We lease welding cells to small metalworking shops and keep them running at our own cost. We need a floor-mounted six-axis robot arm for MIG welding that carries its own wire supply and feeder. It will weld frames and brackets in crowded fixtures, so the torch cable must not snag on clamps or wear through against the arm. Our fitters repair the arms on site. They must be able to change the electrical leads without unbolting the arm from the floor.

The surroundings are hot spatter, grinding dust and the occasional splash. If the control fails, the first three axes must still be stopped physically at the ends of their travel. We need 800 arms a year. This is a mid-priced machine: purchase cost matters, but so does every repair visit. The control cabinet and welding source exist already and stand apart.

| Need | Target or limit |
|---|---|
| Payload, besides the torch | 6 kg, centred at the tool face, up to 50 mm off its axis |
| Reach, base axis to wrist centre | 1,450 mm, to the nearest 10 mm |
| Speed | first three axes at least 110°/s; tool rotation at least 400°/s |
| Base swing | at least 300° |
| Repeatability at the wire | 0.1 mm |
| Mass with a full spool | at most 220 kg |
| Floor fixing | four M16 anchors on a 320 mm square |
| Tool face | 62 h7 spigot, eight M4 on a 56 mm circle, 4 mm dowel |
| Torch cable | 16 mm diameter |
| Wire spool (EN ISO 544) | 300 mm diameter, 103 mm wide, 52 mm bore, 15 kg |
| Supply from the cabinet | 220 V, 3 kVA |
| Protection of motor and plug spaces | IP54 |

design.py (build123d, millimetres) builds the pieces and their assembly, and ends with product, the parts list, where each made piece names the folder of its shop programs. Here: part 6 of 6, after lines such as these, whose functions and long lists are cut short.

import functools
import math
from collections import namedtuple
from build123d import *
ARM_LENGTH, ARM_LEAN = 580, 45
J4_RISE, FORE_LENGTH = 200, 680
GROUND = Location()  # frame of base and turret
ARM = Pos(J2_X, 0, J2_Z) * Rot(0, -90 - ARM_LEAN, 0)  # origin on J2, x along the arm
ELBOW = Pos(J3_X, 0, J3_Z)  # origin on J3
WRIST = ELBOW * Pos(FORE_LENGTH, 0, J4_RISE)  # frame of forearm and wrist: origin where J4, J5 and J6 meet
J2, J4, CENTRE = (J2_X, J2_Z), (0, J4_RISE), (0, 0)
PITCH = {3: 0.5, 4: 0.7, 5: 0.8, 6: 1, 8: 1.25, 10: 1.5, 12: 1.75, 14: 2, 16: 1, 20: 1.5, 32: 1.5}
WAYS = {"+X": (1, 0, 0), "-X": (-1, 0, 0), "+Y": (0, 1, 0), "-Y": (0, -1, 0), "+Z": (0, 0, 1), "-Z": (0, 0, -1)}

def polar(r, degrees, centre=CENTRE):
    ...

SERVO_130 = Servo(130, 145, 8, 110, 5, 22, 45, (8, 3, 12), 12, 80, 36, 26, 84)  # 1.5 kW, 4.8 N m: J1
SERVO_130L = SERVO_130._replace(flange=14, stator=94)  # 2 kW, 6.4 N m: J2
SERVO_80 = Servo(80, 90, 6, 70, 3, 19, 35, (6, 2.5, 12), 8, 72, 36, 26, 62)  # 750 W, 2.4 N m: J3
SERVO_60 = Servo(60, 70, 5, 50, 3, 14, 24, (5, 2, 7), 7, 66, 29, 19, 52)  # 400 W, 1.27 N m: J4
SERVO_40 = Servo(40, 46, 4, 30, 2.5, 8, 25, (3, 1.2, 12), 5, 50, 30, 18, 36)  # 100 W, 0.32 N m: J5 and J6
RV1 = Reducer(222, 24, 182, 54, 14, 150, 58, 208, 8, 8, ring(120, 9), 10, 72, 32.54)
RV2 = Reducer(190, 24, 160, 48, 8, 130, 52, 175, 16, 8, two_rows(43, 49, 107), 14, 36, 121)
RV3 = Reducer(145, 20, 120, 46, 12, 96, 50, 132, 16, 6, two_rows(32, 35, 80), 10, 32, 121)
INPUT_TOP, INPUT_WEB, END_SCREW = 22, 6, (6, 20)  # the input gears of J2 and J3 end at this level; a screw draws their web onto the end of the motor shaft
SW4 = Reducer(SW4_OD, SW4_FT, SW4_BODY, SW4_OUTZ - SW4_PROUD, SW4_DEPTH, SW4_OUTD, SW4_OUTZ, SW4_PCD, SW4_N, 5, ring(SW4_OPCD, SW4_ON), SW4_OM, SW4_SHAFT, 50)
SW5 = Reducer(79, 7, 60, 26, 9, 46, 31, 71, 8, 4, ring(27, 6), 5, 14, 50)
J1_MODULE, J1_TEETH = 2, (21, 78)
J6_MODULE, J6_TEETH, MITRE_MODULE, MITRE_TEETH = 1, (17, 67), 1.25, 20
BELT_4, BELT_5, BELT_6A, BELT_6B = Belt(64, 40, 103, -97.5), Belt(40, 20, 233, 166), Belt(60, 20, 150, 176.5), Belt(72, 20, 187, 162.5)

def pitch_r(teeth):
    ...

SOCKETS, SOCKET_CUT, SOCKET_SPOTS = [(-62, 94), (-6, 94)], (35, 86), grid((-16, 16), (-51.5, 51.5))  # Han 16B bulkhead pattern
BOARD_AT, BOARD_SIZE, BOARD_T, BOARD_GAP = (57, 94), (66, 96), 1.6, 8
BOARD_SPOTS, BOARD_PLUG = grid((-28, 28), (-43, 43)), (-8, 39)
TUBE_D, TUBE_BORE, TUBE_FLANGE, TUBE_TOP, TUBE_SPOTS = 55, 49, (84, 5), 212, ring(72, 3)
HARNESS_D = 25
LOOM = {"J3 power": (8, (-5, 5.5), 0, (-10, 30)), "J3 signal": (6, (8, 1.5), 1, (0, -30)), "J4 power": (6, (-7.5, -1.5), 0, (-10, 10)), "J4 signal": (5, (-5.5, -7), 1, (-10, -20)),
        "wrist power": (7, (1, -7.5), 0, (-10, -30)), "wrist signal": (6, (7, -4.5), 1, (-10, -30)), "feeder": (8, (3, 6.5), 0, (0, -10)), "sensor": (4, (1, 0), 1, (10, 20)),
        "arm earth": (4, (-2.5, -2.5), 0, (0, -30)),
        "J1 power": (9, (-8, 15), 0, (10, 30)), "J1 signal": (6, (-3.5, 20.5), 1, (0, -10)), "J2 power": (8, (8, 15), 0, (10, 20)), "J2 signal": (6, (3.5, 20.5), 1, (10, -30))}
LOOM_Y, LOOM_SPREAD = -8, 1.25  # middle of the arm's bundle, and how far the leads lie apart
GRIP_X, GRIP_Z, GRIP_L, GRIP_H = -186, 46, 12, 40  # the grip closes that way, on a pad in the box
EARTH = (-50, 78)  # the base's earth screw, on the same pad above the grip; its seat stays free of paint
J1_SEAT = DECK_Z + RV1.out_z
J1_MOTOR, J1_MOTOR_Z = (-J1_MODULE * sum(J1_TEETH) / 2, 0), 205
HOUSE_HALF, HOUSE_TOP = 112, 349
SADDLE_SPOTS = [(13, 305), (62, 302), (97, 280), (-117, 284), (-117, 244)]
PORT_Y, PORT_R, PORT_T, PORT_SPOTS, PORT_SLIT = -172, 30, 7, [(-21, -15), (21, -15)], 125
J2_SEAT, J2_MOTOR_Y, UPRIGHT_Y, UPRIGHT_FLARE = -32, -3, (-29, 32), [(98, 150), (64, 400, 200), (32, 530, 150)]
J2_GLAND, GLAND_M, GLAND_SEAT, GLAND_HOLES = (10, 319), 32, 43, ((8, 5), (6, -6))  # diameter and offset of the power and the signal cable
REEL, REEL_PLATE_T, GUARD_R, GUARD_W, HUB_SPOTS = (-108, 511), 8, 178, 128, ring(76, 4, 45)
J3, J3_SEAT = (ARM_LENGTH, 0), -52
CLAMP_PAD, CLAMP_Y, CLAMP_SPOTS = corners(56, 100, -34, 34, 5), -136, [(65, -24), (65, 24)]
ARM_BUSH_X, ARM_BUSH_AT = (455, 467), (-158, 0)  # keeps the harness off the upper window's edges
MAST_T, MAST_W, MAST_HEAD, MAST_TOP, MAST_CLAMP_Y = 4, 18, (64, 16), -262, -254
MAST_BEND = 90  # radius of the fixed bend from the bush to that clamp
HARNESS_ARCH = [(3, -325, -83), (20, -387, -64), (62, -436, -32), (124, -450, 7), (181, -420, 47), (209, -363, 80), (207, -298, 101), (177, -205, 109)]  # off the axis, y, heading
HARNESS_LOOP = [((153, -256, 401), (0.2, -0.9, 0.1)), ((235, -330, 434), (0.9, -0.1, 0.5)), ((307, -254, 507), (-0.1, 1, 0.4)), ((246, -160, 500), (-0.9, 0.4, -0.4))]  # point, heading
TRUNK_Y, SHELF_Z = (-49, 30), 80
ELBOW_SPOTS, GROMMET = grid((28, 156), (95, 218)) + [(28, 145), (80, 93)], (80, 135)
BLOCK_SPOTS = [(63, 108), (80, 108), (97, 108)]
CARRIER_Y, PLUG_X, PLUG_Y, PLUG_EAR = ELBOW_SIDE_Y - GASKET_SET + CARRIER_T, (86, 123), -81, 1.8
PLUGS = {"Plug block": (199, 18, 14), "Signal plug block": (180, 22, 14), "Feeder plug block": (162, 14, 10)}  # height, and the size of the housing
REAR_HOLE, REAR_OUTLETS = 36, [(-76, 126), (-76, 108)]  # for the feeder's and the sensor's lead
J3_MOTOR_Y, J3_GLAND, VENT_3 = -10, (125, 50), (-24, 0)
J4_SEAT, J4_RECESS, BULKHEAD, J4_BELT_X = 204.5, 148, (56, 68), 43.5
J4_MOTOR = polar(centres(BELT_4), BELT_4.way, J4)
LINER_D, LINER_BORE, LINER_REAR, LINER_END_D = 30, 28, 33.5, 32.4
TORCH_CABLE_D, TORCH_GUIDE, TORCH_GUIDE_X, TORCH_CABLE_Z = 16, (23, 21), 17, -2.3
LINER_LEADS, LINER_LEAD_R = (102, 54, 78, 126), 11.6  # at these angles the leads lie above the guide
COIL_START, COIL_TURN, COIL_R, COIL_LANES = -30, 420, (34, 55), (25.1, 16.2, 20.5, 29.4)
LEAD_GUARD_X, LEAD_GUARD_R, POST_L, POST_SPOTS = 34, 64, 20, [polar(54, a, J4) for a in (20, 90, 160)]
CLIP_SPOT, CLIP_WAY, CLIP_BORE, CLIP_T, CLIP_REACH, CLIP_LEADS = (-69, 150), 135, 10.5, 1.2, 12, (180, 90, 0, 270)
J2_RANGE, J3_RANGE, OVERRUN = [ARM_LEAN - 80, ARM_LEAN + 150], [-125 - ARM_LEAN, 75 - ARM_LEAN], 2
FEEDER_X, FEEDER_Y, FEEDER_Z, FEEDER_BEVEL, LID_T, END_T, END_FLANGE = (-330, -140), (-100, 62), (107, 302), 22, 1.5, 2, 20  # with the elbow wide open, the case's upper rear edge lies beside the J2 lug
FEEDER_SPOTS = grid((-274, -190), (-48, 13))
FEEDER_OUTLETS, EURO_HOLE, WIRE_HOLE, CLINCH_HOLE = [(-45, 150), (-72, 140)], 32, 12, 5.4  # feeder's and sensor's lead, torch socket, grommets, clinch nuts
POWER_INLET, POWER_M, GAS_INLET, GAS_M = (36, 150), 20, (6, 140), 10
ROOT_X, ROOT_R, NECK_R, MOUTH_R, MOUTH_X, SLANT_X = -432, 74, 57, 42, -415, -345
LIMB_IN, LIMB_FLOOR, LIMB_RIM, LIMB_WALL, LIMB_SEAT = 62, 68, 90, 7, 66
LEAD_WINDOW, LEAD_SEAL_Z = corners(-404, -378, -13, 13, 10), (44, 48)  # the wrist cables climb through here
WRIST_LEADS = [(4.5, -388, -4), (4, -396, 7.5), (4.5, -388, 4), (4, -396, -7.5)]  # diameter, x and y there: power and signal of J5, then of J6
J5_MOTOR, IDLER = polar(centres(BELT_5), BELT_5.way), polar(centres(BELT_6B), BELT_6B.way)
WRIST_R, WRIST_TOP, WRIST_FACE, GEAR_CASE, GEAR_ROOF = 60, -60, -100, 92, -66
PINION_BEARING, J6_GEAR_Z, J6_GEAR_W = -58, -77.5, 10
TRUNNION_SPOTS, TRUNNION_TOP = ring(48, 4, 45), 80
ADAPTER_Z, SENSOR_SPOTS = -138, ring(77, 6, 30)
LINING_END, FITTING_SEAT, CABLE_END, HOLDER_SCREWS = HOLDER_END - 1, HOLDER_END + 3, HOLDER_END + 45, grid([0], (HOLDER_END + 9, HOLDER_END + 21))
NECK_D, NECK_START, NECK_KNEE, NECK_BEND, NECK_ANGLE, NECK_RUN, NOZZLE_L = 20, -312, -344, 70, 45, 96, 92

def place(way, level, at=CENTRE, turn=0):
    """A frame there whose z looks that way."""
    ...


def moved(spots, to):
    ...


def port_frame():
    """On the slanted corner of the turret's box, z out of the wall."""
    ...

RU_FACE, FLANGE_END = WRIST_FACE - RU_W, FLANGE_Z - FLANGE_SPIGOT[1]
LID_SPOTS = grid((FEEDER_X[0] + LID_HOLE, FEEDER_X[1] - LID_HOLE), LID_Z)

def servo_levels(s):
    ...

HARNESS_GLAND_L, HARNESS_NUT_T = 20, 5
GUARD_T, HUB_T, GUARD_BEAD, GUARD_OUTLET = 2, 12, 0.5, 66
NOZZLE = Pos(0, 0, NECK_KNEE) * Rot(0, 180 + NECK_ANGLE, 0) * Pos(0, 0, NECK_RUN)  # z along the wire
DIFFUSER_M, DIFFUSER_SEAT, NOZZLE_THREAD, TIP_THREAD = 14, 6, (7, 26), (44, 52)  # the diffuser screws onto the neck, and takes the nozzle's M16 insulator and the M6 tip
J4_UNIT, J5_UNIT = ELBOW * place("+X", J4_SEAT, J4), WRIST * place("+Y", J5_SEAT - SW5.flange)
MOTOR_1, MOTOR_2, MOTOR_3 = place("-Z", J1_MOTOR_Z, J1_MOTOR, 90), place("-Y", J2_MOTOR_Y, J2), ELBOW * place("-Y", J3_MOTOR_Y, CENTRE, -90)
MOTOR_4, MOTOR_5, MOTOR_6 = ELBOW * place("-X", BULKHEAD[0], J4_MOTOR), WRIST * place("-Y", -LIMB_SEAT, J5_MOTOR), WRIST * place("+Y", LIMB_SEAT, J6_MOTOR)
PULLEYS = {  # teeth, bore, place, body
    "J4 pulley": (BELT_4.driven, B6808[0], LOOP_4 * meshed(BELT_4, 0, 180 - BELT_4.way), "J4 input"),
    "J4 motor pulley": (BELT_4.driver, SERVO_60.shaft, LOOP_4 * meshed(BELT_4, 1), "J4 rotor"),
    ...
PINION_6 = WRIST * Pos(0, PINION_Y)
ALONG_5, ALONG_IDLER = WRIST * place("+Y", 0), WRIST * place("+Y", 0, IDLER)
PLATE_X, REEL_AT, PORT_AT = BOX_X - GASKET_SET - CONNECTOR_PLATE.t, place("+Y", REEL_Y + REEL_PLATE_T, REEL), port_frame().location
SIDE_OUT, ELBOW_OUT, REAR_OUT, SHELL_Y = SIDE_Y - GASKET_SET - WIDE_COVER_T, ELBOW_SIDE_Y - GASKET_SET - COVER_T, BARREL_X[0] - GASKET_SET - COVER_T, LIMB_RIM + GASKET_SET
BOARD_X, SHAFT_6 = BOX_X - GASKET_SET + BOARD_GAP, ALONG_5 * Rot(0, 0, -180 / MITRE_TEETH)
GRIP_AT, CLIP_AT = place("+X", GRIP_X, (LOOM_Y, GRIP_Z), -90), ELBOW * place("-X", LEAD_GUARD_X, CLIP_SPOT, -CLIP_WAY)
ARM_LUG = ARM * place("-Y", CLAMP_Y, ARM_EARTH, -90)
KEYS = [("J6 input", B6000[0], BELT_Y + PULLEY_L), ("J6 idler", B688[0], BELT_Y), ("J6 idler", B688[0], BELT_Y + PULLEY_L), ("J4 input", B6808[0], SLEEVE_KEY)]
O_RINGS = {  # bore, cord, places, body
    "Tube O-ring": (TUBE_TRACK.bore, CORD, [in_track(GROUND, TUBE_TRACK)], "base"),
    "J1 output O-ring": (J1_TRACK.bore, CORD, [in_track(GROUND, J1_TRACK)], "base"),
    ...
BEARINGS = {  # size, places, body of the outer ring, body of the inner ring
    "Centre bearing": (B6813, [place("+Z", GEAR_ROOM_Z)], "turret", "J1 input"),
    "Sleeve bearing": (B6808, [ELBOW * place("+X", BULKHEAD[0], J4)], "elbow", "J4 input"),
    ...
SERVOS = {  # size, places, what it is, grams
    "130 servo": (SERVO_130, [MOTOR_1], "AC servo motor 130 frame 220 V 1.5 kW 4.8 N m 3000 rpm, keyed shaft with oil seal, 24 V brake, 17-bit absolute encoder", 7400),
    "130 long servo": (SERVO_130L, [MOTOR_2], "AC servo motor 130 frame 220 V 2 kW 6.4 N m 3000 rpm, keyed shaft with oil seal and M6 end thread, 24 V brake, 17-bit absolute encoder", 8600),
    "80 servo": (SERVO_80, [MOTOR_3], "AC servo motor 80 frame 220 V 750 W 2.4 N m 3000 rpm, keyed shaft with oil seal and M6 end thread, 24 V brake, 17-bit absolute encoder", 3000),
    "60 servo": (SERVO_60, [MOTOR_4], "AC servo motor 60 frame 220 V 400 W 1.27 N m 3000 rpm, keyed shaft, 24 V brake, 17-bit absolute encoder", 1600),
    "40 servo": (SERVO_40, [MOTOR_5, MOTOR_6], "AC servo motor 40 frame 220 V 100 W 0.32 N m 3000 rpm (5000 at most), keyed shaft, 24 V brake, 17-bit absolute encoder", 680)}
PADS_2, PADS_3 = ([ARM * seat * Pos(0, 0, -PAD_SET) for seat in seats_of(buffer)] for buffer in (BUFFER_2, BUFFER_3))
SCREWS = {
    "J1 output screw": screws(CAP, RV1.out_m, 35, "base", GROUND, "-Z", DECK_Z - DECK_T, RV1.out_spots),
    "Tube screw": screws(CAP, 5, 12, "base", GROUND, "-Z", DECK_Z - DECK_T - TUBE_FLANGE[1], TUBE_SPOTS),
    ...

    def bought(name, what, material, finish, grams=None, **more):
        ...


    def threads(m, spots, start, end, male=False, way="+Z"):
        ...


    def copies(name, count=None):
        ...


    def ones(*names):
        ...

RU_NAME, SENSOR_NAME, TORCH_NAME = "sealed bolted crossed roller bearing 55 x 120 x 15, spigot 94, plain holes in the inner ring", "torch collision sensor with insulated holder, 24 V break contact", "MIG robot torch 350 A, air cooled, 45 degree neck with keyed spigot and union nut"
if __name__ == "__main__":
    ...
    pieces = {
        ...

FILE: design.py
        **bought("Torch neck", TORCH_NAME, "copper", "black rubber", 260,
                 threads=[{"male": True, "d": DIFFUSER_M, "pitch": PITCH[DIFFUSER_M], "from": NOZZLE.position, "to": (NOZZLE * Pos(0, 0, DIFFUSER_SEAT)).position}]),
        **bought("Gas diffuser", TORCH_NAME, "brass", "brass",
                 threads=threads(DIFFUSER_M, [CENTRE], 0, DIFFUSER_SEAT) + threads(16, [CENTRE], *NOZZLE_THREAD, True) + threads(6, [CENTRE], *TIP_THREAD[::-1])),
        **bought("Contact tip", TORCH_NAME, "copper", "copper", threads=threads(6, [CENTRE], *TIP_THREAD, True)),
        **bought("Nozzle insulator", TORCH_NAME, "bakelite", "white plastic", threads=threads(16, [CENTRE], *NOZZLE_THREAD)),
        **bought("Gas nozzle", TORCH_NAME, "copper", "chrome")}
    for name in ("130 long servo", "80 servo"):
        end = SERVOS[name][0].shaft_l
        pieces[f"{name} rotor"]["threads"] = threads(END_SCREW[0], [CENTRE], end, end - END_SCREW[1])

    def motor(name, k=1):
        return [f"{name} {part}-{k}" for part in ("stator", "brake", "encoder", "rotor")]

    MOTORS = {"J1": motor("130 servo"), "J2": motor("130 long servo"), "J3": motor("80 servo"), "J4": motor("60 servo"), "J5": motor("40 servo"), "J6": motor("40 servo", 2)}
    SENSOR, TORCH = ones("Sensor body", "Sensor spring", "Sensor holder", "Sensor insulator", "Sensor boot"), ones("Torch nut", "Torch neck", "Gas diffuser", "Contact tip", "Nozzle insulator", "Gas nozzle")
    bodies = {  # the spool turns on its braked hub as wire is drawn off, and the feed rolls turn in their unit
        "base": ones("Base"),
        "turret": ones("Turret", "J1 reducer case", "J1 reducer O-ring", "Tube seal", "Turret top gasket", "Turret top cover", "Turret side gasket", "Turret side cover", "Port seal", "Cable port", "Cable gland",
                       "J2 reducer case", "J2 reducer O-ring", "Reel bracket", "Reel guard back", "Reel hub", "Wire spool", "Reel nut", "Reel guard lid")
        + copies("Cable saddle", len(SADDLE_SPOTS)) + MOTORS["J1"][:3] + MOTORS["J2"][:3],
        "arm": ones("Lower arm", "J2 reducer output", "J3 reducer output", "Harness clamp", "Harness clamp-2", "Harness bracket", "Harness bush", "Earth lug-2")
        + copies("J2 washer", 6) + copies("J3 washer", 6) + copies("J2 stop pad", 2) + copies("J3 stop pad", 2),
        "elbow": ones("Elbow housing", "J3 reducer case", "J3 reducer O-ring", "J4 reducer case", "J4 motor plate", "J4 belt", "Elbow side gasket", "Elbow side cover",
                      "Plug carrier", "Harness gland", "Harness gland nut", *PLUGS, "Lead guard", "Lead clip", "Clip nut",
                      "Elbow rear gasket", "Elbow rear cover", "Torch cable grommet", "Cable gland-2", "Feeder bracket", "Feeder floor", "Feed unit", "Feeder front", "Feeder rear", "Torch socket", "Feeder lid", "Lid handle",
                      "Power socket", "Power nut", "Gas nipple", "Gas nut")
        + copies("Guard post", len(POST_SPOTS)) + copies("Carrier nut", len(BLOCK_SPOTS)) + copies("Lead grommet", 3) + copies("Sensor lead grommet", 2)
        + copies("Clinch nut", 2 * len(LID_SPOTS)) + copies("Insulator", len(FEEDER_SPOTS)) + MOTORS["J3"][:3] + MOTORS["J4"][:3],
        "forearm": ones("Forearm", "J4 reducer output", "J4 flange", "Root dowel", "Lead seal", "Liner bush", "J4 liner", "Liner seal", "Liner end bush", "Torch guide",
                        "J5 reducer case", "J5 belt", "J6 motor belt", "J6 wrist belt", "Idler seat", "Right belt cover", "Left belt cover")
        + copies("Wrist motor plate", 2) + copies("Belt cover gasket", 2) + MOTORS["J5"][:3] + MOTORS["J6"][:3],
        "wrist": ones("Wrist housing", "J5 reducer output", "Core plug", "Trunnion", "Trunnion shim", "Eccentric bush", "Bush shim", "Circlip", "J6 bearing outer ring"),
        "flange": ones("Tool flange", "J6 bearing inner ring", "J6 ring gear", "Dowel", "Dowel-2", "Sensor adapter", "Torch cable fitting") + SENSOR + TORCH,
        "J1 input": ones("J1 centre gear"), "J4 input": ones("J4 wave generator", "J4 coupling", "J4 sleeve"), "J5 input": ones("J5 wave generator"),
        "J6 pinion": ones("J6 pinion shaft", "Pinion spacer", "Mitre shim", "Mitre gear", "Spring pin"), "J6 input": ones("J6 input shaft", "Input spacer", "Input shim", "Mitre shim-2", "Mitre gear-2", "Spring pin-2"),
        "J6 idler": ones("Idler shaft", "Idler spacer", "Idler shim"),
        **{f"{axis} rotor": parts[3:] + ones(*{"J1": ["J1 pinion"], "J2": ["J2 input gear"], "J3": ["J3 input gear"]}.get(axis, [])) for axis, parts in MOTORS.items()}}
    for name, s in SCREWS.items():
        bodies[s.body] += copies(name)
    for name, (*_, places, body) in O_RINGS.items():
        bodies[body] += copies(name, len(places))
    for key, (body, *_) in zip(copies("Key", len(KEYS)), KEYS):
        bodies[body].append(key)
    for name, (*_, body) in PULLEYS.items():
        bodies[body] += ones(name)
    for name, (_, places, outer, inner) in BEARINGS.items():
        bodies[outer] += copies(f"{name} outer ring", len(places))
        bodies[inner] += copies(f"{name} inner ring", len(places))
    SEATS = {"Sleeve bearing": ("Elbow housing", "J4 sleeve"), "Wrist bearing": ("Forearm", "Trunnion"), "Input bearing": ("Trunnion", "J6 input shaft"),
             "Pinion bearing": ("Eccentric bush", "J6 pinion shaft"), "Idler bearing": ("Idler seat", "Idler shaft"), "Centre bearing": ("Turret", "J1 centre gear")}
    BONDED = ("Centre bearing",)  # its inner ring slides on with retaining compound, so that no press goes through the balls

    FLOATING = ("Sleeve bearing", "Wrist bearing")  # their outer rings slide out of their seats, so that sleeve and trunnion come out with them

    def hinge(name, on, moves, frame, limits=None):
        return {"name": name, "type": "hinge", "on": on, "moves": moves, "at": frame.position, "axis": Plane(frame).z_dir, **({"range": limits} if limits else {})}

    def shaft(name, on, frame):
        return hinge(name, on, name, frame)

    def put(names, way=(0, 0, 1), travel=40):
        return {"put": ones(names) if isinstance(names, str) and names[0] != "@" else [names] if isinstance(names, str) else names, "from": WAYS.get(way, way) if isinstance(way, str) else way, "travel": travel}

    def drive_in(name, deep=0):
        """Steps for all screws of a name, each from its own side; deep: how far its head lies sunk."""
        s, ways = SCREWS[name], {}
        for copy, at in zip(copies(name), s.places):
            ways.setdefault(tuple(round(v, 5) + 0 for v in Plane(at).z_dir), []).append(copy)
        return [put(names, way, s.length + deep + 2) for way, names in ways.items()]

    def bench(name, way, travel, *steps):
        """A group that is built aside, and then put in."""
        return [{"group": name, "steps": [s for step in steps for s in (step if isinstance(step, list) else [step])]}, put("@" + name, way, travel)]

    def buffers(axis, pads):
        return [*(put(f"{axis} stop pad-{k + 1}", tuple(Plane(pad).z_dir), 10) for k, pad in enumerate(pads)), *drive_in(f"{axis} pad screw", 25)]

    def bearing(name, k=1):
        return [f"{name} {side} ring-{k}" for side in ("outer", "inner")]

    def pulley_on(name, way):
        return [put(name, way, 20), *drive_in(f"{name} set screw", round(pitch_r(PULLEYS[name][0])))]

    def belt_on(name):
        # With its motor or idler slid in, a belt is hung on the small pulley and pushed sideways onto the open side of the large one; then it is tensioned.
        return {"put": ones(name), "in_place": "wound"}

    def clinched(wall, front):
        """An end wall with the nuts for the lid."""
        first = len(LID_SPOTS) * front + 1
        return [put(wall), *(put([f"Clinch nut-{first + k + side}" for k in (0, 2)], way, 10) for side, way in enumerate(("+Y", "-Y")))]

    def unit(axis, *more):
        return ones(f"{axis} reducer case", f"{axis} reducer output", *(f"{axis} {part}" for part in more))

    def small_drive(axis, k, way):
        return [*bench(f"{axis} drive", way, 110, put(MOTORS[axis]), put(f"Wrist motor plate-{k}", way), drive_in(f"{axis} motor screw"), pulley_on(f"{axis} motor pulley", way)), *drive_in(f"{axis} plate screw")]

    order = [
        put("Base"), put(copies("Lifting eye", 2)), put(copies("Eye washer", 2), "-Z"), put(copies("Eye nut", 2), "-Z"), *drive_in("Deck plug"), *drive_in("J1 drain plug"),
        put("Stop pad", "-Y", 20), put("Stop pad-2", "+Y", 20), *drive_in("Stop pad screw", 12), put(ones("J1 output O-ring", "Drain O-ring")),
        *bench("turret", "+Z", 120, put("Turret"), drive_in("Floor plug"), drive_in("Stop peg"), put("Tube seal", "-Z", 70), put(bearing("Centre bearing"), "-Z", 60),
               put(unit("J1", "reducer O-ring", "centre gear"), "-Z", 70), drive_in("J1 case screw")),
        *drive_in("J1 output screw"), put("Tube O-ring", "-Z"), put("Cable tube", "-Z", 220), *drive_in("Tube screw"), put("Tube bush", "-Z", 80), put("Tube bush-2", "+Z", 160),
        put("Earth lug", "-X", 120), *drive_in("Earth screw"),
        *drive_in("J1 grease plug"), *drive_in("J2 vent plug"), put("Motor O-ring"), put("Motor O-ring-2", "+Y"),
        *bench("J1 drive", "+Z", 200, put(MOTORS["J1"]), put("J1 pinion", "-Z"), drive_in("Pinion set screw")), *drive_in("J1 motor screw"),
        put(unit("J2", "reducer O-ring"), "-Y", 60), *drive_in("J2 case screw"),
        *bench("J2 drive", "+Y", 110, put(MOTORS["J2"]), put("J2 input gear", "-Y"), drive_in("J2 end screw")), *drive_in("J2 motor screw"),
        *bench("arm", "-Y", 60, put("Lower arm"), buffers("J2", PADS_2), buffers("J3", PADS_3), put(ones("J2 output O-ring", "J3 output O-ring"), "+Y")),
        put(copies("J2 washer", 6), "-Y"), *drive_in("J2 output screw"),
        *bench("elbow", "+Y", 60, put("Elbow housing"), put(unit("J3", "reducer O-ring"), "-Y", 60), drive_in("J3 case screw"), drive_in("J3 vent plug"),
               put("J3 motor O-ring", "+Y"), bench("J3 drive", "+Y", 110, put(MOTORS["J3"]), put("J3 input gear", "-Y"), drive_in("J3 end screw", 23)), drive_in("J3 motor screw")),
        put(copies("J3 washer", 6), "-Y"), *drive_in("J3 output screw"), *drive_in("Grease plug"),
        put("Sleeve bearing O-ring", "-X", 60),
        *bench("J4 gear", "+X", 210, put(unit("J4", "wave generator")), put("J4 coupling", "-X"), drive_in("Coupling screw", 7),
               bench("sleeve", "-X", 40, put("J4 sleeve"), put(bearing("Sleeve bearing"), "-X", 35)), drive_in("Sleeve screw")), *drive_in("J4 case screw"),
        *bench("J4 drive", "-X", 170, put(MOTORS["J4"]), put("J4 motor plate", "-X"), drive_in("J4 motor screw"), pulley_on("J4 motor pulley", "-X")), *drive_in("J4 plate screw"),
        put("Key-4", "+Y", 10), *pulley_on("J4 pulley", "-X"), belt_on("J4 belt"), put("J4 flange", "+X"), *drive_in("J4 output screw"), put("Root dowel", "+X"),
        put("Forearm", "+X"), {"put": copies("Root screw"), "path": [(75, 0, 0), (0, 0, -120)]}, *drive_in("Mouth screw"), {"put": ones("Lead seal"), "path": [(0, 0, -12), (130, 0, 0), (0, 0, -100)]},
        *bench("liner", "+X", 250, put("J4 liner"), put("Liner bush", "+X")), *drive_in("Bush screw"), *bench("guide", "+X", 265, put("Torch guide"), put("Liner seal", "+X")),
        put("Liner end bush", "-X"), put(copies("Guard post", len(POST_SPOTS)), "-X", 60), *bench("guard", "-X", 60, put("Lead guard"), put("Clip nut", "+X", 10)), *drive_in("Guard screw"),
        put("Lead clip", "-X"), *drive_in("Clip screw"),
        put("Wrist housing", "+X", 130), *bench("J5 gear", "-Y", 70, put(unit("J5", "wave generator")), pulley_on("J5 pulley", "-Y")), *drive_in("J5 case screw"), *drive_in("J5 output screw"), put("Core plug", "+Y", 80),
        *bench("pinion", "-Z", 100, put("Eccentric bush"), put(bearing("Pinion bearing"), "-Z", 15), put("Pinion spacer", "+Z", 35), put(bearing("Pinion bearing", 2), "+Z", 15),
               put("J6 pinion shaft", "-Z", 55), put("Mitre shim", "+Z", 20), put("Mitre gear", "+Z", 20), put("Spring pin", "+X", 25)), put("Bush shim", "-Z", 50), put("Circlip", "-Z", 50),
        put("Neck O-ring", "-Z", 60), *bench("flange", "-Z", 50, put("J6 ring gear"), put(ones("J6 bearing outer ring", "J6 bearing inner ring"), "-Z"), put("Tool flange", "-Z"), drive_in("Flange screw")),
        *drive_in("J6 bearing screw"), *drive_in("Adjuster screw", 17), put("Trunnion shim", "+Y"), put("Wrist bearing O-ring", "+Y"),
        *bench("trunnion", "+Y", 60, put("Trunnion"), put(bearing("Wrist bearing"), "-Y", 25), put(bearing("Input bearing"), "-Y", 20), put("Input spacer", "+Y", 20), put(bearing("Input bearing", 2), "+Y", 20),
               bench("input shaft", "-Y", 70, put("J6 input shaft"), put("Mitre gear-2", "-Y", 20), put("Spring pin-2", tuple(Plane(SHAFT_6).x_dir), 25), put("Mitre shim-2", "+Y", 45))),
        *drive_in("Trunnion screw"), *drive_in("Wrist grease plug"), *drive_in("J5 zero plug"), *drive_in("J6 zero plug"),
        *bench("idler", "+Y", 60, put("Idler seat"), put(bearing("Idler bearing"), "-Y", 15), put("Idler spacer", "+Y", 30), put(bearing("Idler bearing", 2), "+Y", 15), put("Idler shaft", "-Y", 60)),
        *small_drive("J5", 1, "-Y"), *small_drive("J6", 2, "+Y"), belt_on("J5 belt"),
        put("Idler shim", "+Y"), put(["Key-2", "Key-3"], "+X", 10), *pulley_on("Large idler pulley", "+Y"), *pulley_on("Small idler pulley", "+Y"), put("Input shim", "+Y"), put("Key", tuple(Plane(SHAFT_6).x_dir), 10),
        *pulley_on("J6 pulley", "+Y"), belt_on("J6 motor belt"), belt_on("J6 wrist belt"), *drive_in("Idler screw", 20),
        put("Belt cover gasket", "-Y"), put("Right belt cover", "-Y"), put("Belt cover gasket-2", "+Y"), put("Left belt cover", "+Y"), *drive_in("Belt cover screw"),
        put(copies("Cable gland", 2), "+Y"), put("Harness clamp", "-Y", 70), *drive_in("Clamp screw"), put("Earth lug-2", "-Y", 70), *drive_in("Arm earth screw"),
        {"put": ones("Harness bush"), "path": [tuple(Plane(ARM).x_dir * 45), (0, -80, 0)]}, put("Port seal", tuple(port_frame().z_dir)), put("Cable port", tuple(port_frame().z_dir)), *drive_in("Port screw"),
        put("Harness bracket", "-Y"), *drive_in("Thread-locked bracket screw"), put("Harness clamp-2", tuple(-Plane(ARM).x_dir)), *drive_in("Thread-locked clamp screw"),
        put("Turret top gasket", "+Z", 20), put("Turret top cover", "+Z", 20), *drive_in("Top cover screw"), put("Turret side gasket", "-Y"),
        *bench("side cover", "-Y", 40, put("Turret side cover"), put(copies("Cable saddle", len(SADDLE_SPOTS)), "+Y"), drive_in("Saddle screw")), *drive_in("Side cover screw"),
        put("Elbow side gasket", "-Y"),
        *bench("elbow cover", "-Y", 50, put("Elbow side cover"), bench("carrier", "+Y", 40, put("Plug carrier"), put(copies("Carrier nut", len(BLOCK_SPOTS)), "+Y", 10), put(ones(*PLUGS), "-X", 20)),
               drive_in("Carrier screw"), put("Harness gland", "+Y"), put("Harness gland nut", "-Y")), *drive_in("Elbow cover screw"),
        put("Elbow rear gasket", "-X", 70), *bench("rear cover", "-X", 70, put("Elbow rear cover"), put(ones("Torch cable grommet", "Lead grommet", "Sensor lead grommet"), "-X")), *drive_in("Rear cover screw"),
        {"put": ones("Cable grip"), "path": [(-40, 0, 0), (0, 0, 20), (-90, 0, 0)]}, *drive_in("Grip screw"), put("Connector gasket", "-X"),
        *bench("connectors", "-X", 50, put("Connector plate"), put(ones("Socket", "Signal socket"), "-X"), drive_in("Socket screw"), put(copies("Standoff", 4), "+X"), put("Battery board", "+X"), drive_in("Board screw")),
        *drive_in("Connector plate screw"), put("Bottom plate", "-Z"), *drive_in("Bottom screw"),
        put("Feeder bracket", "-X", 130), *drive_in("Bracket screw"), put(copies("Insulator", len(FEEDER_SPOTS))), *drive_in("Insulator screw"), put("Feeder floor"), put("Feed unit"), *drive_in("Feeder screw"),
        *bench("feeder front", "+X", 50, clinched("Feeder front", True), put("Torch socket", "+X", 50), drive_in("Torch socket screw")),
        *bench("feeder rear", "-X", 50, clinched("Feeder rear", False), put(ones("Lead grommet-2", "Lead grommet-3", "Sensor lead grommet-2", "Power socket", "Gas nipple"), "-X"), put(ones("Power nut", "Gas nut"), "+X")),
        *drive_in("Feeder end screw"),
        *bench("lid", "+Z", 210, put("Feeder lid"), put("Lid handle"), drive_in("Handle screw")), *drive_in("Lid screw"),
        put("Reel bracket", "+Y"), *drive_in("Reel bracket screw"), put("Reel guard back", "+Y"), put("Reel hub", "+Y"), *drive_in("Reel hub screw"),
        put("Wire spool", "+Y", 125), put("Reel nut", "+Y"), put("Reel guard lid", "+Y", 120),
        put("Dowel", "-Z"), put("Sensor adapter", "-Z"), *drive_in("Adapter screw"), put("Dowel-2", "-Z"), put(SENSOR, "-Z"), *drive_in("Sensor screw"),
        put("Torch cable fitting", "+Z", 350), *drive_in("Holder screw"), put(TORCH, "-Z")]

    def cable(d, *stretches, finish="black rubber"):
        """stretches: (body, frame, point, heading, point, heading, ...)."""
        return {"d": d, "finish": finish, "through": [[body, (frame * Pos(*p)).position, (frame * Pos(*h)).position - frame.position]
                                                      for body, frame, *rest in stretches for p, h in zip(rest[::2], rest[1::2])]}

    def socket_of(body, at, servo, signal, side):
        """The last stretch, into a motor's power or signal socket: from either side, or (0) from the shaft's end."""
        _, front, back = servo_levels(servo)
        x, z = (-servo.cap_d / 2 - 0.06 * servo.frame, (front + back) / 2) if signal else (-0.55 * servo.frame, -servo.stator + 0.2 * servo.frame)
        half, way = (0.1 if signal else 0.125) * servo.frame, Vector(0, side, 1 - abs(side))
        return body, at, Vector(x, 0, z) + way * half, -way

    def in_loom(name, at, heading, side=(0, 1, 0), spread=LOOM_SPREAD):
        """Point and heading of a lead, where the middle of the bundle passes there; side: where the bundle's y looks."""
        across = Plane(at, x_dir=Vector(side).cross(Vector(heading)), z_dir=heading)
        return across.from_local_coords(Vector(LOOM[name][1]) * spread), heading

    def riser(name, *rest):
        """From the power or the signal socket, through the grip, in a free bow under the deck and up the cable tube."""
        d, _, socket, pins = LOOM[name]
        way = [((GRIP_X - GRIP_L, LOOM_Y, GRIP_Z), (1, 0, 0)), ((GRIP_X, LOOM_Y, GRIP_Z), (1, 0, 0)), ((-46, LOOM_Y, 24), (1, 0, 0)), ((0, LOOM_Y, 70), (0, 0, 1))]
        return cable(d, ("base", GROUND, (PLATE_X + 14, *moved([pins], SOCKETS[socket])[0]), (1, 0, 0), *(v for at in way for v in in_loom(name, *at))),
                     ("turret", GROUND, *in_loom(name, (0, LOOM_Y, TUBE_TOP + 4), (0, 0, 1))), *rest)

    def into_sleeve(name):
        return riser(name, ("turret", GROUND, *in_loom(name, (3, -50, 255), (0.15, -1, 0), (0, 0, 1)), *in_loom(name, *SLEEVE_START, (0, 0, 1), 1)))

    def from_sleeve(name, way, *rest):
        return cable(LOOM[name][0], ("elbow", ELBOW, *in_loom(name, SLEEVE_END, (0, 1, 0), (0, 0, -1), 1), *way), *rest)

    def plug(name, end, across=0):
        """At a plug pair's rear (0) or front (1)."""
        return (PLUG_X[end], PLUG_Y + across, PLUGS[name][0]), (-1, 0, 0)

    def gland(at, wall, signal):
        """Straight out through one of a gland's two holes."""
        x, z = at[0] + GLAND_HOLES[signal][1], at[1]
        return (x, wall - 9, z), (0, 1, 0), (x, wall + 23, z), (0, 1, 0)

    def wrist_lead(k, to_clip, to_liner, *end):
        """From its plug through the clip and the coil, along the liner above the guide, and up through the seal into the bridge."""
        (d, *at), (y, z) = WRIST_LEADS[k], polar(LINER_LEAD_R, LINER_LEADS[k])
        u, v = polar((CLIP_BORE - d) / 2, CLIP_LEADS[k])
        clip = [w for x in (5, -5) for w in ((x, CLIP_REACH + u, CLIP_BORE / 2 + CLIP_T + v), (-1, 0, 0))]
        turns = [(COIL_R[0] + (COIL_R[1] - u - COIL_R[0]) * n / 6, COIL_START - COIL_TURN * n / 6) for n in range(6, -1, -1)]
        coil = [w for r, a in turns for w in ((COIL_LANES[k], *polar(r, a, J4)), (0, *polar(1, a + 94)))]
        return cable(d, ("elbow", ELBOW, *plug("Signal plug block" if k % 2 else "Plug block", 0, 3 if k < 2 else -3), *to_clip), ("elbow", CLIP_AT, *clip), ("elbow", ELBOW, *coil),
                     ("forearm", ELBOW, *to_liner, (LINER_REAR - 0.5, y, J4_RISE + z), (1, 0, 0)),
                     ("forearm", WRIST, (MOUTH_X + 5, y, z), (1, 0, 0), (*at, z + at[0] - MOUTH_X - 5), (0, 0, 1), (*at, LEAD_SEAL_Z[1]), (0, 0, 1), *end[:-1]), end[-1])

    def feeder_lead(name, k, way, lane, *end):
        """From its plug out through the rear cover, along a lane in the bracket under the feeder, and in through the feeder's rear wall."""
        x, (y, z) = FEEDER_X[0] - 3, FEEDER_OUTLETS[k]
        return cable(LOOM[name][0], ("elbow", ELBOW, *plug("Feeder plug block", 0, FEEDER_PINS[k]), *way[:2], (REAR_OUT + 4, *REAR_OUTLETS[k]), (-1, 0, 0), (0, *REAR_OUTLETS[k]), (-1, 0, 0), *way[2:],
                                     (FEEDER_X[1] - 10, *lane), (-1, 0, 0), (x, *lane), (-1, 0, 0), (x - math.dist((y, z), lane) / 2, (y + lane[0]) / 2, (z + lane[1]) / 2), (0, y - lane[0], z - lane[1]),
                                     (x, y, z), (1, 0, 0), (x + 8, y, z), (1, 0, 0), *end))

    # Supply rails, all from the cabinet (3 kVA, 220 V), whose stop circuit cuts the drives and drops the brakes:
    #   motor power 220 V, one servo driver an axis: J1 7.5 A, J2 10 A, J3 4.5 A, J4 2.8 A, J5, J6 1 A, for moments three times that;
    #     J1 and J2 take the power socket's six 40 A poles, J3 to J6 twelve of its 16 A poles
    #   brakes 24 V, one output an axis, 0.3 to 0.9 A, in each motor's power cable: twelve poles of the power socket
    #   feed motor and gas valve 24 V 5 A from the welding source: its last four poles
    #   earth: a core in each motor's power cable, a wire from the power socket to the base's earth screw, and one in the harness to the lower arm's
    #   encoders 5 V, 0.1 A each, serial data to their drivers: 24 poles and 6 screens of the signal socket, where the battery board feeds in 3.6 V for all six
    #   the collision sensor's 24 V contact to the stop input: two poles of the signal socket
    # Every motor has a power and a screened signal lead. Those of J1 to J4 plug into their motors. J5 and J6 share a power lead of 12 cores and a signal lead of 14
    # as far as the plug block and the signal plug block, and have four thin leads from there. The feeder's four cores and the sensor's pair meet at the feeder plug block.
    # From there the sensor's pair has a lead of its own to the torch socket's control pins, and goes on in the torch cable to the sensor's contact.
    # The arm's harness comes ready-made, and is changed with the robot on its floor: it is drawn in from the connector box on a cord, up the tube and through
    # the turret's port and the elbow's cover. Its plugs are staggered and 28 across at most; sleeve, grip, seals, glands and nut close round it afterwards.
    # The J1 leads are made for 360 degrees of twist a metre, and lie loose and greased for 500 or more from the grip to where the turret holds them.
    # The welding source's own lead and hose end at the feeder's power socket and gas nipple; the torch cable takes wire, gas and current on from there.
    # It is held only at its ends, and so spreads the twist of J4 and J6 over its whole metre.
    TORCH_BOW = (-70, 0, 42)  # it is long enough for the straight wrist; with the wrist bent, its slack bows up between the limbs
    # The harness's loop at J2 and its arch at J3 are drawn at their full lengths. Each is clamped free of twist with its axis in the middle of its range.
    ARCH_AT = ELBOW * Rot(0, -math.degrees(math.atan2(GROMMET[1], GROMMET[0])), 0)  # x from the J3 axis toward the gland
    SLEEVE_START, SLEEVE_END = ((21, -107, 246), (0.45, -1, 0)), (GROMMET[0], CARRIER_Y + HARNESS_GLAND_L, GROMMET[1])
    INLET_X, OUTLET_X, SLEEVE_Y, FEEDER_PINS = FEEDER_X[0] + 22, FEEDER_X[1] - 20, CLAMP_Y - HARNESS_D / 2 + 0.4, (-2.5, 4.5)
    cables = [
        riser("J1 power", ("turret", GROUND, (-32, 57, 258), (-0.8, 1, 0.2)), socket_of("turret", MOTOR_1, SERVO_130, 0, -1)),
        riser("J1 signal", ("turret", GROUND, (-21, 40, 311), (-0.6, 0.2, 1)), socket_of("turret", MOTOR_1, SERVO_130, 1, -1)),
        riser("J2 power", ("turret", GROUND, (12, 57, 285), (0, 0.7, 1), *gland(J2_GLAND, HOUSE_HALF, 0), (30, 163, 336), (0.9, 0.3, 1), (76, 78, 427), (0.8, -1, 1)),
              socket_of("turret", MOTOR_2, SERVO_130L, 0, -1)),
        riser("J2 signal", ("turret", GROUND, (4, 54, 274), (0, 0.8, 1), *gland(J2_GLAND, HOUSE_HALF, 1), (63, 153, 396), (0.7, -0.3, 1)), socket_of("turret", MOTOR_2, SERVO_130L, 1, -1)),
        *(into_sleeve(name) for name in LOOM if name[:2] not in ("J1", "J2")),
        cable(HARNESS_D, ("turret", GROUND, *SLEEVE_START), ("turret", PORT_AT, (0, 0, -12), (0, 0, 1), (0, 0, PORT_T), (0, 0, 1)),
              *((body, GROUND, *at) for body, at in zip(("turret", "turret", "arm", "arm"), HARNESS_LOOP)),
              ("arm", ARM, (CLAMP_SPOTS[0][0] - 8, SLEEVE_Y, 0), (1, 0, 0), (CLAMP_SPOTS[0][0] + 8, SLEEVE_Y, 0), (1, 0, 0),
               (160, -172, 0), (1, -0.1, 0), (300, -184, 0), (1, 0, 0), *(v for x in ARM_BUSH_X for v in ((x, *ARM_BUSH_AT), (1, 0, 0))),
               *(v for a in (90, 45) for v in ((*polar(MAST_BEND, a, (ARM_LENGTH - MAST_BEND, ARM_BUSH_AT[0] - MAST_BEND)), 0), (*polar(1, a - 90), 0))),
               (ARM_LENGTH, MAST_CLAMP_Y + 6, 0), (0, -1, 0), (ARM_LENGTH, MAST_TOP, 0), (0, -1, 0)),
              ("elbow", ARCH_AT, *(v for r, y, a in HARNESS_ARCH for v in ((r, y, 0), (*polar(1, a), 0)))),
              ("elbow", ELBOW, (GROMMET[0], -108, GROMMET[1]), (0, 1, 0), SLEEVE_END, (0, 1, 0))),
        cable(4, ("arm", ARM, (48, CLAMP_Y - 16, 9), (0, -0.5, 1), (62, CLAMP_Y - 24, 46), (0.5, 0.3, 1)), ("arm", ARM_LUG, (-17, 0, 2.6), (1, 0, 0)), finish="green plastic"),
        from_sleeve("J3 power", ((85, -47, 107), (1, 0.7, -0.9), (173, -37, 89), (0.7, 0, -1), (175, -29, 60), (-0.6, 0.5, -1), *gland(J3_GLAND, TRUNK_Y[1], 0), (98, 90, 47), (-1, 0.1, 0.2)),
                    socket_of("elbow", MOTOR_3, SERVO_80, 0, 1)),
        from_sleeve("J3 signal", ((125, -54, 113), (1, 0, -0.9), (140, -45, 99), (0.4, 1, -0.7), (132, -1, 56), (-1, 0.7, -0.9), *gland(J3_GLAND, TRUNK_Y[1], 1), (76, 104, 50), (-1, 0.4, -0.5)),
                    socket_of("elbow", MOTOR_3, SERVO_80, 1, 1)),
        from_sleeve("J4 power", (), socket_of("elbow", MOTOR_4, SERVO_60, 0, 0)),
        from_sleeve("J4 signal", ((95, -51, 152), (1, 0.5, 0.4), (135, -42, 156), (1, 0.1, -0.2)), socket_of("elbow", MOTOR_4, SERVO_60, 1, -1)),
        from_sleeve("wrist power", ((124, -49, 154), (1, 0, 0), (151, -66, 176), (0, -0.6, 1), *plug("Plug block", 1))),
        from_sleeve("wrist signal", ((130, -51, 143), (1, -0.3, 0), (149, -65, 158), (0.1, -0.8, 1), *plug("Signal plug block", 1))),
        from_sleeve("feeder", ((117, -45, 112), (1, 0.1, 0), (152, -66, 141), (-0.1, -0.8, 1), *plug("Feeder plug block", 1, FEEDER_PINS[0]))),
        from_sleeve("sensor", ((109, -55, 131), (1, 0.1, 0), (140, -65, 145), (0.1, -0.7, 1), *plug("Feeder plug block", 1, FEEDER_PINS[1]))),
        wrist_lead(0, ((33, -85, 186), (-0.4, -0.1, -1)), ((19, 25, 224), (-0.2, -1, 0.4), (19, 4, 218), (0.6, -1, -1)),
                   (-389, -9, 78), (0.1, -0.2, 1), (-364, -19, 100), (1, -0.3, 0.1), (-344, -22, 101), (1, -0.1, -0.1), socket_of("forearm", MOTOR_5, SERVO_40, 0, 1)),
        wrist_lead(1, ((39, -82, 182), (-1, 0.2, -0.2)), ((16, 30, 197), (0.1, -0.4, 1), (19, 17, 207), (0.3, -1, 0.3)),
                   (-394, 9, 74), (0.1, 0.1, 1), (-375, 13, 97), (1, -0.1, 0.3), (-339, 16, 98), (1, 0.5, -0.2), socket_of("forearm", MOTOR_5, SERVO_40, 1, 1)),
        wrist_lead(2, ((47, -80, 189), (-1, 0.1, -0.4)), ((17, 25, 214), (-0.1, -1, 0.6), (20, 9, 215), (0.6, -1, -0.5)),
                   (-399, -10, 87), (0, 0.2, 1), (-395, 7, 100), (0.3, 1, -0.1), socket_of("forearm", MOTOR_6, SERVO_40, 0, -1)),
        wrist_lead(3, ((36, -80, 175), (-1, 0.7, -0.5)), ((19, 8, 228), (-0.3, -1, -0.3), (19, -2, 219), (0.3, -0.5, -1)),
                   (-410, -3, 83), (0.1, -0.3, 1), (-396, -15, 96), (1, -0.7, -0.2), socket_of("forearm", MOTOR_6, SERVO_40, 1, -1)),
        feeder_lead("feeder", 0, ((51, -80, 144), (-1, 0.2, -0.9)), (-28, 92), (-262, -55, 176), (1, 0, 0.5)),
        feeder_lead("sensor", 1, ((52, -76, 135), (-0.7, 0, -1), (-55, -60, 106), (-1, 0.3, -0.15)), (-36, 88), (-200, -66, 155), (1, 0, 0.4), (OUTLET_X + 9, -EURO_HOLE / 2, J4_RISE), (0, 1, 0)),
        cable(12, ("elbow", ELBOW, (INLET_X, *POWER_INLET), (1, 0, 0), (-240, 32, 168), (1, -0.15, 0.3), (OUTLET_X, 10, 191), (1, 0, 0))),
        cable(6, ("elbow", ELBOW, (INLET_X, *GAS_INLET), (1, 0, 0), (-248, *GAS_INLET), (1, 0, 0)), finish="blue plastic"),
        cable(6, ("elbow", ELBOW, (-222, *GAS_INLET), (1, 0, 0), (OUTLET_X, -1, 188), (1, 0, 0)), finish="blue plastic"),
        cable(TORCH_CABLE_D, ("elbow", ELBOW, (FEEDER_X[1] + 34, *J4), (1, 0, 0), (REAR_OUT, *J4), (1, 0, 0), (50, 0, J4_RISE + TORCH_CABLE_Z), (1, 0, 0)),
              ("forearm", WRIST, (MOUTH_X + 15, 0, TORCH_CABLE_Z), (1, 0, 0), TORCH_BOW, (1, 0, 0)),
              ("wrist", WRIST, (0, 0, WRIST_TOP - 5), (0, 0, -1)), ("flange", WRIST, (0, 0, ADAPTER_Z), (0, 0, -1), (0, 0, CABLE_END), (0, 0, -1))),
        cable(3, ("flange", WRIST, (TORCH_CABLE_D / 2, 0, RU_FACE + 4), (0.4, 0, -1), (18, 0, ADAPTER_Z + 2), (0, 0, -1))),
        cable(8, ("turret", REEL_AT, (-GUARD_R, 0, GUARD_OUTLET), (-1, 0, 0), (-GUARD_R - 12, 0, GUARD_OUTLET), (-1, 0, 0)), ("turret", GROUND, (-400, 215, 590), (-1, -0.2, 1)),
              ("elbow", ELBOW, (-395, 70, 90), (-0.4, -0.5, 1), (FEEDER_X[0] - 15, *J4), (1, 0, 0), (FEEDER_X[0] + 16, *J4), (1, 0, 0))),
        cable(3, ("base", GROUND, (BOARD_X + 8, *moved([BOARD_PLUG], BOARD_AT)[0]), (1, 0, 0), (BOARD_X + 34, 15, 126), (0, -1, 0), (PLATE_X + 14, SOCKETS[1][0], 120), (-1, 0, 0))),
        cable(4, ("base", GROUND, (PLATE_X + 14, SOCKETS[0][0] - 10, 55), (1, 0, 0), (-215, -90, 71), (1, 0, 0.2), (GRIP_X - 3, EARTH[0] - 17, EARTH[1]), (0, 1, 0)), finish="green plastic")]

    J1_RATIO, J4_RATIO, J5_RATIO = RV1.ratio * J1_TEETH[1] / J1_TEETH[0], SW4.ratio * BELT_4.driven / BELT_4.driver, SW5.ratio * BELT_5.driven / BELT_5.driver
    J6_RATIO = J6_TEETH[1] / J6_TEETH[0] * BELT_6A.driven / BELT_6A.driver * BELT_6B.driven / BELT_6B.driver

    def drive(axis, torque, ratio, efficiency, speed, rated_most, peak_most, **more):
        """What motor and gearing give, or what the reducer bears (at J6, the belts) if that is less."""
        given = torque * ratio * efficiency
        return {"joint": axis, "by": [MOTORS[axis][0], MOTORS[axis][3]], "rated": round(min(given, rated_most)), "peak": round(min(3 * given, peak_most)), "speed": speed, "brake": True, **more}

    product = {
        "name": "Six-axis hollow-wrist welding robot, 1450 mm, 6 kg", "yearly": 800, "pieces": pieces, "bodies": bodies,

        "joins": [*([f"{name} {side} ring-{k + 1}", f"{seat}-1", "glue" if side == "inner" and name in BONDED else "press"]
                    for name, (_, places, *_) in BEARINGS.items() for k in range(len(places)) for side, seat in zip(("outer", "inner"), SEATS[name])
                    if side == "inner" or name not in FLOATING),
                  *([f"{name} outer ring-1", f"{name} O-ring-1", "press"] for name in FLOATING),
                  ["Tube seal-1", "Turret-1", "press"], ["Core plug-1", "Wrist housing-1", "press"], ["J4 liner-1", "Liner bush-1", "glue"], ["Dowel-1", "Tool flange-1", "press"],
                  ["Dowel-2", "Sensor adapter-1", "press"], ["J6 ring gear-1", "J6 bearing inner ring-1", "press"], ["Torch guide-1", "Liner seal-1", "press"],
                  ["Liner end bush-1", "J4 liner-1", "press"], ["Spring pin-1", "J6 pinion shaft-1", "press"], ["Spring pin-2", "J6 input shaft-1", "press"],
                  ["Liner seal-1", "J4 liner-1", "press"], ["Root dowel-1", "J4 flange-1", "press"], ["Harness bush-1", "Lower arm-1", "press"], *([bush, "Cable tube-1", "press"] for bush in copies("Tube bush", 2)),
                  *([nut, f"Feeder {'front' if k >= len(LID_SPOTS) else 'rear'}-1", "press"] for k, nut in enumerate(copies("Clinch nut", 2 * len(LID_SPOTS)))),
                  *([nut, "Plug carrier-1", "press"] for nut in copies("Carrier nut", len(BLOCK_SPOTS))), ["Clip nut-1", "Lead guard-1", "press"], *([plug, "Plug carrier-1", "snap"] for plug in ones(*PLUGS)),
                  ["Reel guard lid-1", "Reel guard back-1", "snap"], ["Port seal-1", "Turret-1", "press"], ["Lead seal-1", "Forearm-1", "press"],
                  ["Nozzle insulator-1", "Gas nozzle-1", "press"]],
        "joints": [
            hinge("J1", "base", "turret", place("+Z", J1_SEAT), [-165, 165]),
            hinge("J2", "turret", "arm", place("+Y", J2_SEAT, J2), J2_RANGE),
            hinge("J3", "arm", "elbow", ELBOW * place("+Y", J3_SEAT), J3_RANGE),
            hinge("J4", "elbow", "forearm", J4_UNIT, [-170, 170]),
            hinge("J5", "forearm", "wrist", ALONG_5, [-115 - 90, 140 - 90]),
            hinge("J6", "wrist", "flange", WRIST * place("+Z", WRIST_FACE), [-220, 220]),
            shaft("J1 input", "turret", place("+Z", J1_SEAT)), shaft("J1 rotor", "turret", place("+Z", J1_MOTOR_Z, J1_MOTOR)),
            shaft("J2 rotor", "turret", place("+Y", J2_MOTOR_Y, J2)), shaft("J3 rotor", "elbow", ELBOW * place("+Y", J3_MOTOR_Y)),
            shaft("J4 input", "elbow", J4_UNIT), shaft("J4 rotor", "elbow", ELBOW * place("+X", BULKHEAD[0], J4_MOTOR)),
            shaft("J5 input", "forearm", J5_UNIT), shaft("J5 rotor", "forearm", WRIST * place("+Y", -LIMB_SEAT, J5_MOTOR)),
            shaft("J6 pinion", "wrist", PINION_6 * Pos(0, 0, PINION_BEARING)), shaft("J6 input", "wrist", ALONG_5 * Pos(0, 0, TRUNNION_TOP)),
            shaft("J6 idler", "forearm", ALONG_IDLER * Pos(0, 0, LIMB_SEAT)), shaft("J6 rotor", "forearm", MOTOR_6)],
        "couples": [
            {"follows": "J1 input", "drive": "J1", "ratio": -RV1.ratio, "between": ones("J1 centre gear", "J1 reducer output"), "unit": True},
            {"follows": "J1 rotor", "drive": "J1 input", "ratio": -J1_TEETH[1] / J1_TEETH[0], "between": ones("J1 pinion", "J1 centre gear")},
            {"follows": "J2 rotor", "drive": "J2", "ratio": RV2.ratio, "between": ones("J2 input gear", "J2 reducer output"), "unit": True},
            {"follows": "J3 rotor", "drive": "J3", "ratio": -RV3.ratio, "between": ones("J3 input gear", "J3 reducer output"), "unit": True},
            {"follows": "J4 input", "drive": "J4", "ratio": -SW4.ratio, "between": ones("J4 wave generator", "J4 reducer output"), "unit": True},
            {"follows": "J4 rotor", "drive": "J4 input", "between": ones("J4 motor pulley", "J4 pulley"), "belt": "J4 belt-1"},
            {"follows": "J5 input", "drive": "J5", "ratio": -SW5.ratio, "between": ones("J5 wave generator", "J5 reducer output"), "unit": True},
            {"follows": "J5 rotor", "drive": "J5 input", "between": ones("J5 motor pulley", "J5 pulley"), "belt": "J5 belt-1"},
            {"follows": "J6 pinion", "drive": "J6", "ratio": -J6_TEETH[1] / J6_TEETH[0], "between": ones("J6 pinion shaft", "J6 ring gear")},
            {"follows": "J6 input", "drive": "J6 pinion", "ratio": 1, "between": ones("Mitre gear-2", "Mitre gear")},
            # the J6 belts run in the forearm, so that idler and rotor also turn with J5 when the flange is held still
            {"follows": "J6 idler", "drive": "J6 input", "between": ones("Small idler pulley", "J6 pulley"), "belt": "J6 wrist belt-1"},
            {"follows": "J6 rotor", "drive": "J6 idler", "between": ones("J6 motor pulley", "Large idler pulley"), "belt": "J6 motor belt-1"}],
        # The sealed J4 unit drags about 1 N m at its input, hence the low efficiency there.
        "drives": [drive("J1", 4.8, J1_RATIO, 0.8, 145, 490, 1225), drive("J2", 6.4, RV2.ratio, 0.8, 133, 412, 1029), drive("J3", 2.4, RV3.ratio, 0.8, 145, 167, 412),
                   drive("J4", 1.27, J4_RATIO, 0.4, 217, 76, 216), drive("J5", 0.32, J5_RATIO, 0.7, 172, 16, 34), drive("J6", 0.32, J6_RATIO, 0.85, 500, 6, 12, **{"with": "J5"})],
        "tools": [{"on": "Tool flange-1", "at": (WRIST * Pos(0, 0, FLANGE_END)).position, "payload_kg": 6}],
        "cables": cables, "order": order, "stands": False, "mounted": ["Base-1"],
        "show": [{"move": {"J1": -35, "J2": 62, "J3": -32, "J5": -30}, "seconds": 1.4},
                 {"move": {"J1": 25, "J2": 70, "J3": -42, "J4": 20, "J5": -24, "J6": 60}, "seconds": 2, "steady": True},
                 {"move": {"J1": 40, "J2": 50, "J3": -20, "J4": -45, "J5": -45, "J6": -165}, "seconds": 1.5},
                 {"move": {"J1": 0, "J2": 0, "J3": 0, "J4": 0, "J5": 0, "J6": 0}, "seconds": 1.4}],
        # IP54 is that of the rooms with motors and plugs: the feeder isn't sealed, and the base's trough and the lower arm drain outward
        "spec": {"grams": 188000, "volts": 220, "watts": 3000, "ip": 54, "mates": [["Tool flange-1", "PCD 56"], ["Base-1", "holes 320"]],
                 "flows": [{"of": "argon", "bar": 0.2, "in": (WRIST * Pos(0, 0, CABLE_END - 4)).position, "out": (WRIST * NOZZLE * Pos(0, 5.4, NOZZLE_L - 10)).position, "bore": 2}]}}
